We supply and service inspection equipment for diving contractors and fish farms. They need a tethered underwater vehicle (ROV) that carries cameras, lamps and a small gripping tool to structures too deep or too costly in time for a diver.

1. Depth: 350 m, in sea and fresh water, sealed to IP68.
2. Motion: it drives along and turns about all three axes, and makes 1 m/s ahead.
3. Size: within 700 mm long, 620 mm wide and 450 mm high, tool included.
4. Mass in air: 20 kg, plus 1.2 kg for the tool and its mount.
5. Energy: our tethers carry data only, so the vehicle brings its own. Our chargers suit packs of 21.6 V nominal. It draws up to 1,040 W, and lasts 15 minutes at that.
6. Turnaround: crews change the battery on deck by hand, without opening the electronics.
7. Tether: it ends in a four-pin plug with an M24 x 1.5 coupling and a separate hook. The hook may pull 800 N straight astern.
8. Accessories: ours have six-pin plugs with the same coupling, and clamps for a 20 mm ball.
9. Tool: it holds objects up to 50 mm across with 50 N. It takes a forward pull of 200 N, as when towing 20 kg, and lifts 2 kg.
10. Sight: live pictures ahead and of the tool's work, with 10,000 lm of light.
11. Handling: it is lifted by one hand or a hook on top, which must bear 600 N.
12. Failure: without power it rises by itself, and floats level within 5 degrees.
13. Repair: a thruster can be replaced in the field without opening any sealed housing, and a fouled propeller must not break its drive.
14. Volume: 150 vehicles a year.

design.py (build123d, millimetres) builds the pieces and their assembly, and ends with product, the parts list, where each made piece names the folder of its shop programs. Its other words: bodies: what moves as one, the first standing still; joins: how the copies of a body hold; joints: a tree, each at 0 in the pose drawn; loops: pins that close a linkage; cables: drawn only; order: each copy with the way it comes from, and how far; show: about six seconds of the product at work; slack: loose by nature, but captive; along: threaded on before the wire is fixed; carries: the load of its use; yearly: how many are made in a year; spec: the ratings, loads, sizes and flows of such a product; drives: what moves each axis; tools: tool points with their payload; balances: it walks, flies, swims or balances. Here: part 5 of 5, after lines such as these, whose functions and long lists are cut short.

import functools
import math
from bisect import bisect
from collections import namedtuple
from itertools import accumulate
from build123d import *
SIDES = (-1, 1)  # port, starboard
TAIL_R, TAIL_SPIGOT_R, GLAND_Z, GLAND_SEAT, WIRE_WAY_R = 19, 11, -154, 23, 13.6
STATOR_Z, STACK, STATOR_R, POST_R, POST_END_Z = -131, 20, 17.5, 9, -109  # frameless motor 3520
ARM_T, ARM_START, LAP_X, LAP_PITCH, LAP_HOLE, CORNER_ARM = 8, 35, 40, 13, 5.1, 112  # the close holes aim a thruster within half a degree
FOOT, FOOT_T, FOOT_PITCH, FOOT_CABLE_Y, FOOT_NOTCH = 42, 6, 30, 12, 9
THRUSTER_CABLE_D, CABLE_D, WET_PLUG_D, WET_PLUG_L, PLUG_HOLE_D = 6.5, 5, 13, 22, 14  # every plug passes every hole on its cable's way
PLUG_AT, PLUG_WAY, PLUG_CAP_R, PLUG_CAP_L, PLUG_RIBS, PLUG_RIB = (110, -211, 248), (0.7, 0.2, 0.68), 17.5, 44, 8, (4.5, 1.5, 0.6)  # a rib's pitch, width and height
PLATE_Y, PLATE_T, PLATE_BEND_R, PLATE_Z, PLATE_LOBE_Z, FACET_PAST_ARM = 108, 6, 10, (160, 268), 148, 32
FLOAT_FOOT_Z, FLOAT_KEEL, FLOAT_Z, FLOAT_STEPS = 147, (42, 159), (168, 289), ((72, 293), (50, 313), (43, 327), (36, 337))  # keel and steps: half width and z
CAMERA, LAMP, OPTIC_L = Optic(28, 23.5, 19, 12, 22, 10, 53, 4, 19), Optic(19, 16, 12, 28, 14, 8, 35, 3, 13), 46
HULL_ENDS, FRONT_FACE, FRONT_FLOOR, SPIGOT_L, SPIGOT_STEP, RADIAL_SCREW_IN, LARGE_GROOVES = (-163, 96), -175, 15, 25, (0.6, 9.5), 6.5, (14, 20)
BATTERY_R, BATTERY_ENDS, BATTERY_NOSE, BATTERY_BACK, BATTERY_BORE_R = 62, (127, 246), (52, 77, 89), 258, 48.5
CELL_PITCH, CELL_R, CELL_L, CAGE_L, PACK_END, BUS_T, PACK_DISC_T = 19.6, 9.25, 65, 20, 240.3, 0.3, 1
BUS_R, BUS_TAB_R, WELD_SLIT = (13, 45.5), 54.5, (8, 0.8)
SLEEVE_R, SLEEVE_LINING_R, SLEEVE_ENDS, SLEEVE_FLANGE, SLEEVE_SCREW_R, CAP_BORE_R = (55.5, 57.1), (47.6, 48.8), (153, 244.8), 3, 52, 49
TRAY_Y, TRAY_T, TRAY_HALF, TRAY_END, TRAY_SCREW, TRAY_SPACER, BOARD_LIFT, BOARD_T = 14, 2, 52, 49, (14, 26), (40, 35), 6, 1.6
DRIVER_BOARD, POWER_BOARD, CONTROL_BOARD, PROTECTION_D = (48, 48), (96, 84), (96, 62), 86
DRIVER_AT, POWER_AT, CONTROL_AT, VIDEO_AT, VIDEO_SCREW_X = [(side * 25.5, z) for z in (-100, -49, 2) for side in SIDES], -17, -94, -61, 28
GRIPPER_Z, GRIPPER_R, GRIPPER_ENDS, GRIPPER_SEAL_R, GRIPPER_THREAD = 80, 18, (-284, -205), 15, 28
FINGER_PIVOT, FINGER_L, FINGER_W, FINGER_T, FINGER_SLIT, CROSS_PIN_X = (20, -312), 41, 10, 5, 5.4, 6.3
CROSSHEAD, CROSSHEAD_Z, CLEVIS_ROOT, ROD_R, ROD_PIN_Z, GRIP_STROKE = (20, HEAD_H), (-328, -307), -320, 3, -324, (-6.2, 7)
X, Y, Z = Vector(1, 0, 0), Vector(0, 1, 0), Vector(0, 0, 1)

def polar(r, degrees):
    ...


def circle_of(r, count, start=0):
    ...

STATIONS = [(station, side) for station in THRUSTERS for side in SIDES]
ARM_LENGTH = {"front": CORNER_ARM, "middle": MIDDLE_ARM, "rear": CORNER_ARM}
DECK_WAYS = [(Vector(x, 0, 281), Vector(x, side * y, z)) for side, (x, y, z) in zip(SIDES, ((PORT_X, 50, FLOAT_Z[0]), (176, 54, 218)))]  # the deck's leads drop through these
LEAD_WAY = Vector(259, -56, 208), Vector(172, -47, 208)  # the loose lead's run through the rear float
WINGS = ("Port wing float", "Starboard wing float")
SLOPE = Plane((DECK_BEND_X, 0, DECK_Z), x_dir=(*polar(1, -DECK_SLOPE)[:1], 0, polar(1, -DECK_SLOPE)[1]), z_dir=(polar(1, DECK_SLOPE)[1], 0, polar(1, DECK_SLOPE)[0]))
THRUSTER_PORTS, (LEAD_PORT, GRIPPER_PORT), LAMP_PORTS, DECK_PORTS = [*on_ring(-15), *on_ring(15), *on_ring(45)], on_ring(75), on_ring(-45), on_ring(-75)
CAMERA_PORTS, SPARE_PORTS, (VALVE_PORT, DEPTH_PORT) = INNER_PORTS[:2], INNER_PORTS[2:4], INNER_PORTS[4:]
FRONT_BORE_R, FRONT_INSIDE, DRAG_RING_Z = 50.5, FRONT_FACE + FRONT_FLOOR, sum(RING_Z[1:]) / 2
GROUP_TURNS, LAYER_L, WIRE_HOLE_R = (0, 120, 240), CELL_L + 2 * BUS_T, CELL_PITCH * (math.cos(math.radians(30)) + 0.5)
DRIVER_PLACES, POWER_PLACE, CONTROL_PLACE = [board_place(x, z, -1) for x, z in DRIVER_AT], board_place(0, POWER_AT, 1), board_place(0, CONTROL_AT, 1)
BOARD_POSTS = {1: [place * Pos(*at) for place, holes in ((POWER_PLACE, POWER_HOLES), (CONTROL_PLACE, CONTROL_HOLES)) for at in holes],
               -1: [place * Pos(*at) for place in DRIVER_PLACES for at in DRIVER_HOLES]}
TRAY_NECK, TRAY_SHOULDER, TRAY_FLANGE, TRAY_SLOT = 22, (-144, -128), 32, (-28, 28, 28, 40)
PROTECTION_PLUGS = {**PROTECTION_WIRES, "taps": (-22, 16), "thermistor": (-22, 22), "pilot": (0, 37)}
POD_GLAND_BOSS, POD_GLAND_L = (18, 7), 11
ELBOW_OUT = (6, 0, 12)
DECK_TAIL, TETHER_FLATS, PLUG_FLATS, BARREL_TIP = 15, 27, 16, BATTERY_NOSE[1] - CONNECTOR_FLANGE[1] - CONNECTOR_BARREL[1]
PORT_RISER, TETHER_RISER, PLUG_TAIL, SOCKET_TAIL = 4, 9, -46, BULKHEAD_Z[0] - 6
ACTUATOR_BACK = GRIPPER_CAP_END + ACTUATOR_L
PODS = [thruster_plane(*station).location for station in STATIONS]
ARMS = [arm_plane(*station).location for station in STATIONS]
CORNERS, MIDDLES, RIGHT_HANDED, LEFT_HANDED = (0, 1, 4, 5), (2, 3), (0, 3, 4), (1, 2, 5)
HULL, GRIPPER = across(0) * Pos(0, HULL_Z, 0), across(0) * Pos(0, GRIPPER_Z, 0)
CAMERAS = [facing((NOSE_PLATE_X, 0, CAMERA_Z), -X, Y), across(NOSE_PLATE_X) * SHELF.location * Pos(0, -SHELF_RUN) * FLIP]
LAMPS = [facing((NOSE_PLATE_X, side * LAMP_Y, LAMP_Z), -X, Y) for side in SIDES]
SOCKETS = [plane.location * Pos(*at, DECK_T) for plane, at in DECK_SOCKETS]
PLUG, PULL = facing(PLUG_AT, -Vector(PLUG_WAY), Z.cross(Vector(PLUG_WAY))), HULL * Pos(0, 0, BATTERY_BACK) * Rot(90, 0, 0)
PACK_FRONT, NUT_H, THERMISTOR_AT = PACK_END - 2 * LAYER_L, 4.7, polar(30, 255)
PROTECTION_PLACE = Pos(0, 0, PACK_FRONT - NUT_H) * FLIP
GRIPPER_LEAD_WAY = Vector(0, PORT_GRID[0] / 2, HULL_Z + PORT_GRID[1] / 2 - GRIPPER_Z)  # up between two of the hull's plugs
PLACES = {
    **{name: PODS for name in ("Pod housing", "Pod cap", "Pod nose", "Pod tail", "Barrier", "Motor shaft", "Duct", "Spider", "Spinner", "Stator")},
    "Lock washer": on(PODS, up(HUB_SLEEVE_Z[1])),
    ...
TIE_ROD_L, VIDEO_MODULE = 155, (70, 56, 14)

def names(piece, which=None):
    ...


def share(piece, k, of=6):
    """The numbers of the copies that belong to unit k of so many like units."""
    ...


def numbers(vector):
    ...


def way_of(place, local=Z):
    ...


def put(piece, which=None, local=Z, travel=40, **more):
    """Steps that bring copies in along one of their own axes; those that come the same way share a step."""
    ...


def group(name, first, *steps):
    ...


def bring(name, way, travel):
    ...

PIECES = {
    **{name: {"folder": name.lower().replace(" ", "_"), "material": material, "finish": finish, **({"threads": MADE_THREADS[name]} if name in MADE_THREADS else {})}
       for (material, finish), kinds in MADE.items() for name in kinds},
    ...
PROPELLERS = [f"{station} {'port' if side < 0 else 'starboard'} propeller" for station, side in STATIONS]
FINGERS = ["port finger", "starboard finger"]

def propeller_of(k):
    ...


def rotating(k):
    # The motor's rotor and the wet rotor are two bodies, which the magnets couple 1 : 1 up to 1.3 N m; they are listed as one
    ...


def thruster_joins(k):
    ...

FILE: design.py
def thruster_order(k):
    """Built aside, from the motor outward. The coupling cup is pressed on with the shaft's other end on an anvil, so no press goes through the balls."""
    way, n, back, front = Vector(way_of(PODS[k])), k + 1, 2 * k, 2 * k + 1
    own = lambda piece, local=Z, travel=40: put(piece, share(piece, k), local, travel)
    bearing = lambda j, side: [{"put": [f"Bearing outer ring-{j + 1}", f"Bearing inner ring-{j + 1}"], "from": numbers(way * side), "travel": 50}]
    return [
        *group(f"stator {n}", f"Pod cap-{n}", own("Wave washer"), own("Stator"), own("Pod O-ring"), own("Pod penetrator")),
        *group(f"rotor {n}", f"Motor shaft-{n}", own("Magnet cup", -Z, 50), own("Rotor magnets", -Z), bearing(back, -1), bearing(front, 1)),
        *group(f"barrier {n}", f"Barrier-{n}", own("Barrier O-ring", -Z)),
        *group(f"wet rotor {n}", f"Propeller shaft-{n}", own("Driven magnets", -Z)),
        *group(f"propeller {n}", f"Hub sleeve-{n}", put(*propeller_of(k))),
        *group(f"tail {n}", f"Pod tail-{n}", own("Bush"), own("Hub insert"), bring(f"wet rotor {n}", -way, 90)),
        *group(f"thruster {n}", f"Pod housing-{n}", bring(f"rotor {n}", -way, 60), own("Coupling cup"), own("Driving magnets"),
               bring(f"stator {n}", -way, 40), bring(f"barrier {n}", way, 30), bring(f"tail {n}", way, 30), own("Tail lock screw"), own("Spider", Z, 50), own("Hub screw"), own("Thrust washer"), own("Drive pin"),
               bring(f"propeller {n}", way, 40), own("Lock washer"), own("Spinner"), own("Duct", Z, 60), own("Duct screw"), own("Pod nose", -Z), own("Nose screw"), own("Pod lug", X), own("Lug screw"))]


def optic_order(kind, k, inside):
    own = lambda piece, travel=40: put(piece, share(piece, k, 2), Z, travel)
    return group(f"{kind.lower()} {k + 1}", f"{kind} housing-{k + 1}", *map(own, inside), own(f"{kind} O-ring"), own(f"{kind} window"), own(f"{kind} ring"))


def pack_order(k, *more):
    inward = Z * -SIDES[k]
    return group(f"pack {k + 1}", f"Cell cage-{k + 1}", put("Cell", share("Cell", k, 2), Z, 70), put("Tab plate", share("Tab plate", k, 2), inward), put("Bus plate", [k], -inward),
                 put("Bridge plate", [k], -inward), *more)


OUTER_PLATES = ("Bus plate-1", "Bridge plate-1", "Bridge plate-1", "Bridge plate-2", "Bridge plate-2", "Bus plate-2")  # of each group of cells
CAP_NAMES = ("Tool port cap-1", "Tether port cap-1", "Plug cap-1")
UPPER_POSTS, LOWER_POSTS = range(len(BOARD_POSTS[1])), range(len(BOARD_POSTS[1]), len(PLACES["Board standoff"]))
LOWER_PADS, UPPER_PADS = range(len(DRIVER_AT)), range(len(DRIVER_AT), len(PLACES["Thermal pad"]))
ORDER = [
    *(step for k in range(6) for step in thruster_order(k)),
    *optic_order("Camera", 0, ("Camera module", "Module screw")), *optic_order("Camera", 1, ("Camera module", "Module screw")),
    *optic_order("Lamp", 0, ("LED module",)), *optic_order("Lamp", 1, ("LED module",)),
    *group("nose", "Nose plate-1", bring("camera 2", way_of(CAMERAS[1]), 30), put("Camera screw", (2, 3)), put("Elbow penetrator", [0]), bring("camera 1", -X, 60), put("Camera screw", (0, 1)),
           bring("lamp 1", -X, 60), bring("lamp 2", -X, 60), put("Lamp screw"), put("Optic penetrator"), put("Bezel standoff", None, Z, 60), put("Standoff nut"),
           put("Cheek float", [0], Z, 60), put("Cheek float", [1], -Z, 60)),
    *group("upper tray", "Upper tray-1", put("Board standoff", UPPER_POSTS, -Z), put("Video module"), put("Video screw"), put("Thermal pad", UPPER_PADS)),
    *group("lower tray", "Lower tray-1", put("Board standoff", LOWER_POSTS, -Z), put("Thermal pad", LOWER_PADS)),

    *group("bulkhead", "Bulkhead-1", put("Battery key"), put("Battery socket", None, Z, 80), put("Connector screw", range(3), Z, 70), put("Hull O-ring", (2, 3), -Z)),
    *group("hull", "Front cap-1", put("Hull O-ring", (0, 1)), put("Depth sensor"), put("Relief valve", [0]), put("Tool socket"), put("Camera socket"), put("Thruster socket"), put("Anode", [0]), put("Anode screw", [0]),
           bring("upper tray", X, 30), bring("lower tray", X, 30), put("Tray screw"), put("Tray spacer", None, Y, 30), put("Spacer screw"),
           put("Power board"), put("Control board"), put("Driver board"), put("Board screw"), put("Main tube", None, Z, 240), bring("bulkhead", X, 60), put("Tube screw", range(8)), put("Hull float", None, X)),
    *pack_order(1), *pack_order(0, put("Thermistor"), bring("pack 2", X, 30)),  # the tabs are welded before the pack goes into its sleeve
    *group("battery lid", "Battery lid-1", put("Battery plug", None, -Z), put("Connector screw", range(3, 6)), put("Outer nose O-ring", None, -Z, 60), put("Inner nose O-ring", None, -Z, 60),
           put("Drag O-ring"), put("Locking ring", None, Z, 60), put("Battery O-ring", (0, 1))),
    *group("battery", "Battery cap-1", put("Battery O-ring", (2, 3), -Z), put("Relief valve", [1]), put("Pack insulator", None, -Z), put("Tie rod", None, -Z), put("Tie nut", [0], -Z, 160),
           put("Pack sleeve", None, -Z, 160), put("Sleeve screw", None, Z, 90), bring("pack 1", -X, 160), put("Tie nut", [1], -Z), put("Protection board"), put("Tie nut", [2], -Z),
           put("Battery tube", None, -Z, 160), bring("battery lid", -X, 70), put("Tube screw", range(8, 16)), put("Battery skid", None, X), put("Skid screw"), put("Battery pull", None, Y), put("Pull screw")),
    *(step for k in (0, 1) for step in (
        *group(f"cradle {k + 1}", f"Cradle-{k + 1}", put("Liner", [2 * k + 1], -Y, 70)),
        *(step for j in (2 * k, 2 * k + 1) for step in group(f"plug {j + 1}", f"Rail plug-{j + 1}", put("Trim weight", [j], -Z), put("Weight screw", [j]))),
        *group(f"rail {k + 1}", f"Rail-{k + 1}", put("Long rail float", [k], -Z, 270), put("Clamp block", [2 * k], -Z, 70), put("Clamp block", [2 * k + 1], Z, 190),
               put("Locating pin", (2 * k, 2 * k + 1), -Z), put("Short rail float", [k], Z, 180), bring(f"plug {2 * k + 1}", -X, 50), bring(f"plug {2 * k + 2}", X, 50), put("Rail plug screw", (2 * k, 2 * k + 1))))),
    *(step for k, cap in enumerate(CAP_NAMES) for step in group(f"cap {k + 1}", cap, put("Cap O-ring", [k], -Z))),
    *group("front top", "Front top housing-1", put("Small insert")),
    *group("rear deck", "Rear deck-1", put("Deck tool socket"), put("Tether socket"), put("Socket nut")),
    *group("handle", "Handle-1", put("Handle foot", None, -Z), put("Handle screw")),
    *group("ball", "Ball mount-1", put("Ball O-ring")),
    *group("rear top", "Rear top housing-1", put("Deck insert"), bring("rear deck", Z, 30), put("Deck screw", range(2, 6)), bring("ball", SLOPE.z_dir, 20), put("Ball screw"), put("Ball nut", None, Z, 90)),
    *group("gripper", "Gripper cap-1", [{"put": ["Actuator-1", "Actuator rod-1"], "from": [1, 0, 0], "travel": 60}], put("Gripper O-ring"), put("Gripper tube", None, Z, 80),
           put("Elbow penetrator", [1]), put("Rod O-ring", None, -Z), put("Rod bush", None, -Z), put("Rod wiper", None, -Z), put("Gripper head", None, -Z), put("Head screw"),
           put("Crosshead", None, -Z), put("Rod pin", None, Z),
           [{"put": [copy], "from": [0, side, 0], "travel": 40} for copy, side in zip(names("Finger"), SIDES)], put("Pivot screw"), put("Finger pin"), put("Claw"), put("Claw screw")),
    *(step for k in (0, 1) for step in group(f"cross bar {k + 1}", f"Cross bar-{k + 1}", put("Bracket pin", share("Bracket pin", k, 2)))),
    *group("bracket", "Side bar-1", bring("cross bar 1", Y, 40), bring("cross bar 2", Y, 40), put("Side bar", [1], -Z), put("Bar screw"), put("Yoke", None, Y), put("Yoke screw"), put("Tool screw")),
    *group("stern", "Rear saddle-1", put("Tether stay"), put("Stay screw")),
    *group("bow", "Front saddle-1", put("Locating pin", [4], -Z), put("Anode", [1]), put("Anode screw", [1]), put("Window float", None, X), put("Nose standoff"), put("Nose float", None, -X, 100)),

    {"put": ["Port plate-1"]}, *bring("stern", Y, 40), *put("Middle float", None, -X), *put("Deck beam", None, Y, 130), *bring("bow", Y, 60),
    *put("Starboard plate", None, Y, 60), *put("Frame screw"),
    *put("Liner", (0, 2), -Y, 70), *put("Front float", None, Z, 200), *put("Rear float", None, -Z, 180),
    *put("Float screw"), *put("Bow float", None, Y), *(step for name, side in zip(WINGS, SIDES) for step in put(name, None, Z * -side)),
    *bring("nose", -X, 40), *put("Nose plate screw"),
    *put("Port shell", None, -Y, 120), *put("Starboard shell", None, Y, 120), *put("Shell screw"),
    *put("Bezel", None, -X, 60), *put("Bezel screw"), *bring("front top", Z, 80), *bring("rear top", Z, 80), *put("Tether eye"),
    *put("Front deck"), *put("Badge"), *put("Badge screw"), *put("Deck screw", (0, 1)), *bring("handle", Z, 20), *put("Handle foot screw"), *bring("cap 1", Z, 40), *bring("cap 2", SLOPE.z_dir, 40),
    # A thruster's plug goes through the side plate ahead of its grommet and arm. All cables are laid through the open keel, and plugged in once the hull is clamped
    *put("Grommet", None, Z, 20), *put("Corner arm", None, -X, 80), *put("Middle arm", None, -X, 50), *put("Foot screw"),
    *(step for k in range(6) for step in bring(f"thruster {k + 1}", way_of(PODS[k], -X), 40)), *put("Lap screw", None, Z, 170),
    *bring("hull", -Z, 90), *bring("cradle 1", -Z, 80), *bring("cradle 2", -Z, 80), *bring("rail 1", -Z, 40), *bring("rail 2", -Z, 40), *put("Clamp screw", None, Z, 90),
    *bring("battery", X, 250), *bring("bracket", -Z, 80), *({"put": [copy], "path": [[0, 0, 6], [0, side * 45, 0]]} for copy, side in zip(names("Clamp plate"), SIDES)), *put("Clamp plate screw"),
    *bring("gripper", -X, 50), *put("Gripper strap", None, Y, 12), *put("Strap screw"),
    *put("Lead plug"), *bring("cap 3", -Vector(PLUG_WAY).normalized(), 40)]


def cable(d, points, finish="black rubber", bend=3.1, end_on="frame"):
    """Straight runs between the points, with bends of so many diameters' radius where there is room."""
    points = [Vector(p) for p in points]
    ways = [(b - a).normalized() for a, b in zip(points, points[1:])]
    legs = [0, *(bend * d * math.tan(math.radians(a.get_angle(b)) / 2) for a, b in zip(ways, ways[1:])), 0]
    through = []
    for a, b, way, first, last in zip(points, points[1:], ways, legs, legs[1:]):
        length = (b - a).length
        fit = min(1, length / max(first + last, 1e-6))
        marks = [first * fit, length - last * fit]
        through += [["frame", numbers(a + way * mark), numbers(way)] for mark in (marks if marks[1] - marks[0] > 1 else marks[-1:] if through else marks[:1])]
    through[0][0] = end_on
    return {"d": d, "finish": finish, "through": through}


def at(place, *point):
    return (place * Pos(*point)).position


PLUG_END_X, TURN_X = FRONT_FACE - WET_PLUG_L, FRONT_FACE - WET_PLUG_L - 22
LANES = {"middle": (67, 146), "rear": (68, 161), "deck": (58, 162), "lead": (47, 160)}  # y and z of the runs under the floats


def into_hull(port, turn_x=TURN_X):
    return [at(HULL, *port, x) for x in (turn_x, PLUG_END_X)]


def lane(name, side, *stops):
    return [(x, side * LANES[name][0], LANES[name][1]) for x in stops]


def thruster_cable(k):
    """From the pod's cap along the arm, through its foot, and beside the hull to its plug on the front cap."""
    (station, side), pod, arm = STATIONS[k], PODS[k], ARMS[k]
    start, along_arm = GLAND_SEAT + POD_GLAND_L - 1, lambda x: at(arm, x, ARM_T + FOOT_CABLE_Y, 0)
    inboard = along_arm(ARM_LENGTH[station] + PLATE_T + 21)
    inside = {"front": [(PLUG_END_X - 2, side * 73, 134), (TURN_X, side * 70, 93)], "middle": [(inboard.X, side * 73, LANES["middle"][1]), *lane("middle", side, -120, -170), (TURN_X, side * 62, 138)],
              "rear": [*lane("rear", side, inboard.X, -170), (TURN_X, side * 60, 150)]}[station]
    return cable(THRUSTER_CABLE_D, [at(pod, start, 0, GLAND_Z), at(pod, start + 20, 0, GLAND_Z), along_arm(start + 20) - Vector(way_of(pod)) * 28.5, along_arm(start + 20), inboard,
                                    *inside, *into_hull(THRUSTER_PORTS[k])])


def deck_cable(k):
    """Down through the tether stay and the rear float, and forward beside the hull."""
    side, socket, (top, foot) = SIDES[k], SOCKETS[k], DECK_WAYS[k]
    out = foot + (foot - top).normalized() * 7
    drop = lane("deck", side, out.X) if out.Z > FLOAT_Z[0] else []
    return cable(CABLE_D, [at(socket, 0, 0, -DECK_TAIL), at(socket, 0, 0, -DECK_TAIL - 10), top, out, *drop, *lane("deck", side, out.X - 40, -170), (TURN_X - 6, side * 52, 160), (TURN_X - 6, side * 52, 60),
                           *into_hull(DECK_PORTS[k], TURN_X - 6)])


def elbow(k, run):
    return [at(PLACES["Elbow penetrator"][k], x, 0, ELBOW_OUT[2]) for x in (0, run)]


# Where the leads land on each board
DRIVER_PLUGS = {"power": (3, 19), "motor": (-3, -20), "signal": (-19.6, 9)}
POWER_PLUGS = {"battery": (0, -34), "link": (-42, 14), "video": (42, 14), **{f"driver {k}": (SIDES[k % 2] * (31 - 7.5 * (k // 2)), -34) for k in range(6)},
               **{f"out {k}": (11 * (k - 3), 34) for k in range(7)}}
CONTROL_PLUGS = {"link": (-29, -25), "video": (32, -25), "depth": (42, 0), "leak": (-42, 2), "pilot": (-15, -25), "loop": (-6, -25), "reset": (7, -25),
                 **{f"driver {k}": (SIDES[k % 2] * (32 - 12.5 * (k // 2)), 25) for k in range(6)}}
CORE_D, MAIN_LEAD_D = 2.2, 4.2  # over the insulation of 1.5 and of 6 mm2
TAP_PITCH, MOTOR_PIN_PITCH, OVER_CANS, TAP_R = 3.6, 3.5, 11.5, SLEEVE_LINING_R[0] - 1
TOOL_ENTRIES = [LAMP_PORTS[0], GRIPPER_PORT, LEAD_PORT, DECK_PORTS[0], *SPARE_PORTS[::-1], LAMP_PORTS[1]]  # as the power board's outputs
PORT_TAIL, CROSSING = FRONT_FACE + 12, (TRAY_NECK + 6, FRONT_INSIDE + 12)  # leads cross the trays beside their necks, at this x and z


def pad(board, spot, lift=0):
    """A point over a board's plug, in the hull's frame."""
    return at(board, *spot, BOARD_T + lift)


def harness(d, points, finish):
    return cable(d, [at(HULL, *point) for point in points], finish)


def behind(port, z=CROSSING[1]):
    """Inside the hull, up to the back of a socket."""
    return [Vector(*port, z), Vector(*port, PORT_TAIL)]


def past_necks(y, port):
    """From a run at this height to a socket that has a tray between."""
    (x, z), side = CROSSING, math.copysign(1, port[0])
    corner = [(side * x, port[1] - math.copysign(6, port[1] - y) * (abs(port[1]) > TRAY_FLANGE), z)] if abs(port[0]) < TRAY_NECK / 2 else []
    return [(side * (x + 6), y, z), *corner, *behind(port)]


def driver_leads(k):
    """Two supply cores, three phases and the pulse lead."""
    board, lift, (x, y), side = DRIVER_PLACES[k], 18 - 3 * (k // 2), THRUSTER_PORTS[k], SIDES[k % 2]
    feed, power, motor = pad(POWER_PLACE, POWER_PLUGS[f"driver {k}"], 14), pad(board, DRIVER_PLUGS["power"], lift), pad(board, DRIVER_PLUGS["motor"], lift)
    command, signal, slot = pad(CONTROL_PLACE, CONTROL_PLUGS[f"driver {k}"], 8), pad(board, DRIVER_PLUGS["signal"], OVER_CANS), Vector(side * (25 - 5 * (k // 2)), 0, TRAY_SLOT[3] - 3)
    supply = lambda pole: [feed + Z * 2.5 * pole - Y * 14, feed + Z * 2.5 * pole, *(slot + X * 1.2 * pole + Y * end.Y for end in (feed, power)), power + X * 2.5 * pole, power + X * 2.5 * pole + Y * lift]
    level = [Vector(side * 33, motor.Y, DRIVER_AT[0][1] - DRIVER_BOARD[1] / 2)] * (k > 1)
    phase = lambda n: [motor + X * MOTOR_PIN_PITCH * n + Y * lift, motor + X * MOTOR_PIN_PITCH * n,
                       *(point + X * CORE_D * n for point in (*level, Vector(side * 33, motor.Y + 3, -141 - 3 * (2 - k // 2)), *behind((x, y), -145 - 3 * (2 - k // 2))))]
    across_trays = lambda end: (side * (CROSSING[0] + 2 * (k // 2)), end.Y, TRAY_SHOULDER[0])
    return [*(harness(CORE_D, supply(pole), colour) for pole, colour in zip(SIDES, ("black rubber", "red rubber"))), *(harness(CORE_D, phase(n), "blue rubber") for n in (-1, 0, 1)),
            harness(1.5, [command - Y * 8, command, across_trays(command), across_trays(signal), signal, signal + Y * OVER_CANS], "white rubber")]


def output_lead(k):
    start, port = pad(POWER_PLACE, POWER_PLUGS[f"out {k}"], 14), TOOL_ENTRIES[k]
    return harness(3, [start - Y * 14, start, (start.X, start.Y, CONTROL_AT), *(behind(port) if port[1] > TRAY_FLANGE else past_necks(start.Y, port))], "yellow rubber")


def board_link(a, b, lift, finish):
    return harness(2, [a, a + Y * lift, b + Y * lift, b], finish)


def control_lead(plug, lift, way):
    start = pad(CONTROL_PLACE, CONTROL_PLUGS[plug], lift)
    return harness(1.5, [start - Y * lift, start, *way(start.Y)], "white rubber")


def guard_pad(name, lift=0, shift=0):
    x, y = PROTECTION_PLUGS[name]
    return pad(PROTECTION_PLACE, (x + shift, y), lift)


def battery_leads():
    """The poles, five taps and the thermistor to the protection board; from there both poles and the pilot loop to the lugs round the plug's tail."""
    under, level, lug_z = lambda name, shift=0: guard_pad(name, -BOARD_T, shift), PACK_FRONT - 1.5, BATTERY_NOSE[2] + 2.4
    at_level = lambda point, z: Vector(point.X, point.Y, z)
    rim = lambda degrees, z, *vias: [(*polar(TAP_R, degrees), z), (*polar(TAP_R, degrees), level), *((*via, level) for via in vias)]
    tab_z, back_z = PACK_END - LAYER_L - BUS_T, PACK_END + 1.5
    taps = [rim(30, tab_z, (-26, 10)), [(0, BUS_R[1] - 9, PACK_END + 0.3), *rim(90, back_z, (-24, 12))], rim(150, tab_z), [(*polar(20, 160), PACK_FRONT - 0.3)], rim(270, tab_z, (-17, -36))]
    to_plug = lambda d, start, lug, colour: harness(d, [start, at_level(start, lug_z), (*lug, lug_z)], colour)
    return [harness(MAIN_LEAD_D, [(*polar(WIRE_HOLE_R, -30), PACK_END - BUS_T), under("plus")], "red rubber"), harness(MAIN_LEAD_D, [at_level(under("minus"), PACK_FRONT), under("minus")], "black rubber"),
            *(harness(1, [*way, at_level(end, level), end], "white rubber") for k, way in enumerate(taps) for end in [under("taps", TAP_PITCH * (k - 2))]),
            *(harness(0.8, [(THERMISTOR_AT[0] - 3, THERMISTOR_AT[1] - side, PACK_FRONT - 0.8), at_level(end, level), end], "black rubber") for side in SIDES for end in [under("thermistor", -side * TAP_PITCH / 2)]),
            to_plug(MAIN_LEAD_D, under("out plus"), polar(8.5, -10), "red rubber"), to_plug(MAIN_LEAD_D, under("out minus"), polar(7, 135), "black rubber"),
            *(to_plug(1, guard_pad("pilot", 0, side * TAP_PITCH / 2), polar(7, 250 + 10 * side), "white rubber") for side in SIDES)]


VIDEO_FACE, VIDEO_BACK = (VIDEO_AT + side * VIDEO_MODULE[1] / 2 for side in SIDES)
VIDEO_Y, SLOT_Z = TRAY_Y - VIDEO_MODULE[2] / 2, TRAY_SLOT[2] + 2.5
# Supply rails
#   21.6 V (18 to 25.2), 18 Ah: cells -> protection board (two 30 A fuses side by side, 60 A cut-off, thermistor) -> the plug in the sealed cup -> power board, on 6 mm2; 48 A at most, by the controller's limit.
#   21.6 V switched, a 30 A fuse and a main switch for each side: six driver boards (10 A each, 18 A for a second; XT30, 1.5 mm2), which make their own 12 V and 3.3 V.
#   21.6 V behind a 15 A fuse: two lamps (2.5 A at most and a 4 A fuse each, switched and dimmed through their third wire) and five tool ports, each with a resettable 3 A fuse.
#   12 V, 2 A, from the power board's converter: the control board, the video module and the cameras, the gripper's bridge on tool port 1 (a grip ends at 0.58 A, 400 N; the bridge gives 0.64 A at most).
#   3.3 V, 0.1 A, from the control board's regulator: microcontroller, inertial sensor, compass, depth sensor, and the leak probe, which is the bared end of a twin lead.
# On and off: a pilot loop runs from the protection board through the battery's plug, the control board's leak relay and two pins of the tether socket, which the tether's plug bridges.
#   Closing it boots the battery; with the tether off or the capsule drawn, the battery sleeps and its plug is dead.
# Each stator <- three 1.5 mm2 cores of its thruster cable <- a 20 A socket <- an MR30 plug on its driver board <- a pulse lead from the control board. No brakes or encoders: commutation is sensorless.
# The leads to the bulkhead and the battery's lid have loops, long enough to connect them with these off; they are drawn taut
# Stop: the pilot's lock button or loss of the tether's link makes the control board open both main switches, which cuts all six drives; on a leak it sets the latching relay, which opens the loop
#   and keeps the battery off until it is reset inside the opened hull.
CABLES = [
    *map(thruster_cable, range(6)), *map(deck_cable, range(2)),
    *(cable(CABLE_D, [at(lamp, 0, 0, -10), at(lamp, 0, 0, -27), *into_hull(port, TURN_X - 6)]) for lamp, port in zip(LAMPS, LAMP_PORTS)),
    cable(CABLE_D, [at(CAMERAS[0], 0, 0, -10), at(CAMERAS[0], 0, 0, -29), (TURN_X - 4, -6, 180), *into_hull(CAMERA_PORTS[0], TURN_X - 4)]),
    cable(CABLE_D, [*elbow(0, 40), *into_hull(CAMERA_PORTS[1], TURN_X - 4)]),
    cable(CABLE_D, [*elbow(1, 17), Vector(TURN_X + 6, 0, GRIPPER_Z) + GRIPPER_LEAD_WAY.normalized() * 25, *into_hull(GRIPPER_PORT, TURN_X + 6)]),
    cable(7, [at(PLUG, 0, 0, PLUG_TAIL), at(PLUG, 0, 0, PLUG_TAIL - 12), (192, -176, 277), (240, -150, 250), (291, -117.5, 208), *LEAD_WAY, *lane("lead", -1, LEAD_WAY[1].X, -170),
              (TURN_X, -46, 162), *into_hull(LEAD_PORT)], end_on="lead plug"),
    *(cable(CORE_D, [at(pod, GLAND_SEAT - 1, y, GLAND_Z + x), at(pod, WIRE_WAY_R + x - 0.7, y, GLAND_Z + x), at(pod, WIRE_WAY_R + x - 0.7, y, STATOR_Z - 2.3)], "blue rubber", 3)
      for pod in PODS for x, y in circle_of(1.3, 3, 60)),
    *(cable(4, [at(camera, 0, 0, 0), at(camera, 0, 0, CAMERA.floor)], "grey rubber") for camera in CAMERAS),
    *(cable(1.6, [at(lamp, *spot, 1), at(lamp, *spot, LAMP.floor)], f"{colour} rubber") for lamp in LAMPS for spot, colour in zip(circle_of(1.2, 3), ("black", "red", "white"))),
    cable(3, [at(GRIPPER, 0, 0, GRIPPER_ENDS[1] - 1), at(GRIPPER, 0, 0, ACTUATOR_BACK)], "grey rubber"),
    *(lead for k in range(6) for lead in driver_leads(k)), *map(output_lead, range(7)),
    *(harness(MAIN_LEAD_D, [(end.X, 0, SOCKET_TAIL), (end.X, 0, SLOT_Z), (side * 26, 26, SLOT_Z + 2), (side * 26, 48, SLOT_Z + 2), (end.X, 48, end.Z), end], colour)
      for side, colour in zip(SIDES, ("black rubber", "red rubber")) for end in [pad(POWER_PLACE, (side * 3.6, POWER_PLUGS["battery"][1]))]),
    board_link(pad(POWER_PLACE, POWER_PLUGS["link"]), pad(CONTROL_PLACE, CONTROL_PLUGS["link"]), 10, "white rubber"),
    *(harness(2, [start, start + Y * 11, (x, start.Y + 11, SLOT_Z), (x, VIDEO_Y, SLOT_Z), (x, VIDEO_Y, VIDEO_BACK)], "white rubber")
      for x, start in ((25, pad(POWER_PLACE, POWER_PLUGS["video"])), (22.5, pad(CONTROL_PLACE, CONTROL_PLUGS["video"])))),
    *(harness(2.5, behind(port, VIDEO_FACE), "grey rubber") for port in CAMERA_PORTS),
    harness(2.5, [(CROSSING[0], VIDEO_Y, VIDEO_FACE), *past_necks(VIDEO_Y, DECK_PORTS[1])], "grey rubber"),
    control_lead("depth", 9, lambda y: past_necks(y, DEPTH_PORT)), control_lead("loop", 12, lambda y: past_necks(y, DECK_PORTS[1])),
    control_lead("leak", 9, lambda y: [(-42, y, -139), (-36, -38, -139), (0, -58, -132)]),
    control_lead("pilot", 29, lambda y: [(0, y, SLOT_Z + 4), (0, 4, SLOT_Z + 4), (0, 4, SOCKET_TAIL)]),
    *battery_leads()]

product = {
    "name": "Six-thruster inspection ROV",
    "yearly": 150,
    "pieces": PIECES,
    "bodies": {"frame": ["Port plate-1"], **{name: rotating(k) for k, name in enumerate(PROPELLERS)},
               "grip rod": ["Actuator rod-1", "Crosshead-1", "Rod pin-1", *names("Finger pin")], **{name: [*names("Finger", [k]), *names("Claw", [k]), *names("Claw screw", share("Claw screw", k, 2))] for k, name in enumerate(FINGERS)},
               "lead plug": ["Lead plug-1", "Plug cap-1", "Cap O-ring-3"]},
    "joins": [
        *(join for k in range(6) for join in thruster_joins(k)),
        *([f"Board standoff-{k + 1}", "Upper tray-1" if k in UPPER_POSTS else "Lower tray-1", "press"] for k in range(len(PLACES["Board standoff"]))),
        *([copy, "Upper tray-1" if k in UPPER_PADS else "Lower tray-1", "glue"] for k, copy in enumerate(names("Thermal pad"))),
        *([f"LED module-{n}", f"Lamp housing-{n}", "glue"] for n in (1, 2)),
        *([f"Cell-{k + 1}", f"Cell cage-{k // 18 + 1}", "glue"] for k in range(36)),
        *([f"Cell-{k + 1}", plate, "weld"] for k in range(36) for plate in (OUTER_PLATES[k // 6], f"Tab plate-{k // 6 + 1}")),  # spot welds
        *([copy, holder, "glue"] for copy, holder in zip(names("Liner"), ("Front saddle-1", "Cradle-1", "Rear saddle-1", "Cradle-2"))),
        *([copy, plate, "press"] for copy, plate in zip(names("Grommet"), ("Port plate-1", "Starboard plate-1") * 3)),
        *([copy, holder, "press"] for copy, holder in zip(names("Locating pin"), [*names("Clamp block"), "Front saddle-1"])), ["Battery key-1", "Bulkhead-1", "press"],
        *([f"Tab plate-{n}", f"Tab plate-{n + 3}", "weld"] for n in (1, 2, 3)), ["Thermistor-1", "Bridge plate-1", "glue"],  # a row of eight spot welds on each pair of tabs
        *([copy, plate, "glue"] for pair in ([f"{name}-1" for name in WINGS], names("Bow float")) for copy, plate in zip(pair, ("Port plate-1", "Starboard plate-1"))),
        *([copy, "Nose plate-1", "glue"] for copy in names("Cheek float")), *([copy, "Front saddle-1", "glue"] for copy in names("Window float")),
        *([copy, "Main tube-1", "glue"] for copy in names("Hull float")),
        *([copy, "Rear top housing-1", "press"] for copy in names("Deck insert")), ["Small insert-1", "Front top housing-1", "press"],  # knurled, and melted in
        *([copy, f"Cross bar-{k // 2 + 1}", "press"] for k, copy in enumerate(names("Bracket pin"))), *([copy, "Gripper cap-1", "press"] for copy in ("Rod bush-1", "Rod wiper-1")),
        *([copy, "Crosshead-1", "press"] for copy in ("Rod pin-1", *names("Finger pin")))],
    "joints": [
        *({"name": name, "type": "hinge", "on": "frame", "moves": name, "at": numbers(pod.position), "axis": way_of(pod)} for name, pod in zip(PROPELLERS, PODS)),
        {"name": "grip", "type": "slide", "on": "frame", "moves": "grip rod", "at": [ROD_PIN_Z, 0, GRIPPER_Z], "axis": [-1, 0, 0], "range": list(GRIP_STROKE)},
        *({"name": name, "type": "hinge", "on": "frame", "moves": name, "at": numbers(place.position), "axis": [0, 0, -side]} for name, place, side in zip(FINGERS, PLACES["Finger"], SIDES)),
        {"name": "lead plug", "type": "ball", "on": "frame", "moves": "lead plug", "at": numbers(at(PLUG, 0, 0, PLUG_TAIL)), "axis": way_of(PLUG), "range": [-5, 5], "slack": True}],  # it dangles freely on its lead
    "loops": [{"between": [name, "grip rod"], "type": "slot", "along": [0, 1, 0], "at": [FINGER_PIVOT[1], side * CROSS_PIN_X, place.position.Z], "axis": [0, 0, 1]}
              for name, place, side in zip(FINGERS, PLACES["Finger"], SIDES)],
    "drives": [*({"joint": name, "by": [f"Stator-{k + 1}", f"Rotor magnets-{k + 1}"], "rated": 0.45, "peak": 0.8, "speed": 19200} for k, name in enumerate(PROPELLERS)),  # 55 N at 3200 rpm
               {"joint": "grip", "by": ["Actuator-1", "Actuator rod-1"], "rated": 400, "peak": 480, "speed": 2, "brake": True}],
    "tools": [{"on": "Gripper head-1", "at": [FINGER_PIVOT[1] - FINGER_L + FINGER_W, 0, GRIPPER_Z], "payload_kg": 2}],  # lifted; it tows 20 kg, see loads
    "balances": True,  # it swims
    "cables": CABLES,
    "order": ORDER,
    "show": [{"light": True, "seconds": 0.5},
             {"move": {name: 1080 * (1 if k in RIGHT_HANDED else -1) * (-1 if k > 3 else 1) for k, name in enumerate(PROPELLERS)} | {"grip": GRIP_STROKE[1]}, "seconds": 3.5, "steady": True},
             {"move": {name: 0 for name in PROPELLERS} | {"grip": GRIP_STROKE[0]}, "seconds": 7, "steady": True}],
    "carries": [{"on": ["Handle-1"], "newtons": 600, "way": [0, 0, 1]}],
    "spec": {"grams": 21200,  # 20 kg for the vehicle, and an estimated 1.2 kg for the bracket and the gripper
             "size": [700, None, None], "volts": 21.6, "watts": 1040, "ip": 68,
             "loads": [{"on": "Tether eye-1", "newtons": 800, "way": [1, 0, 0]}, {"on": "Gripper head-1", "newtons": 200, "way": [-1, 0, 0]}]}}
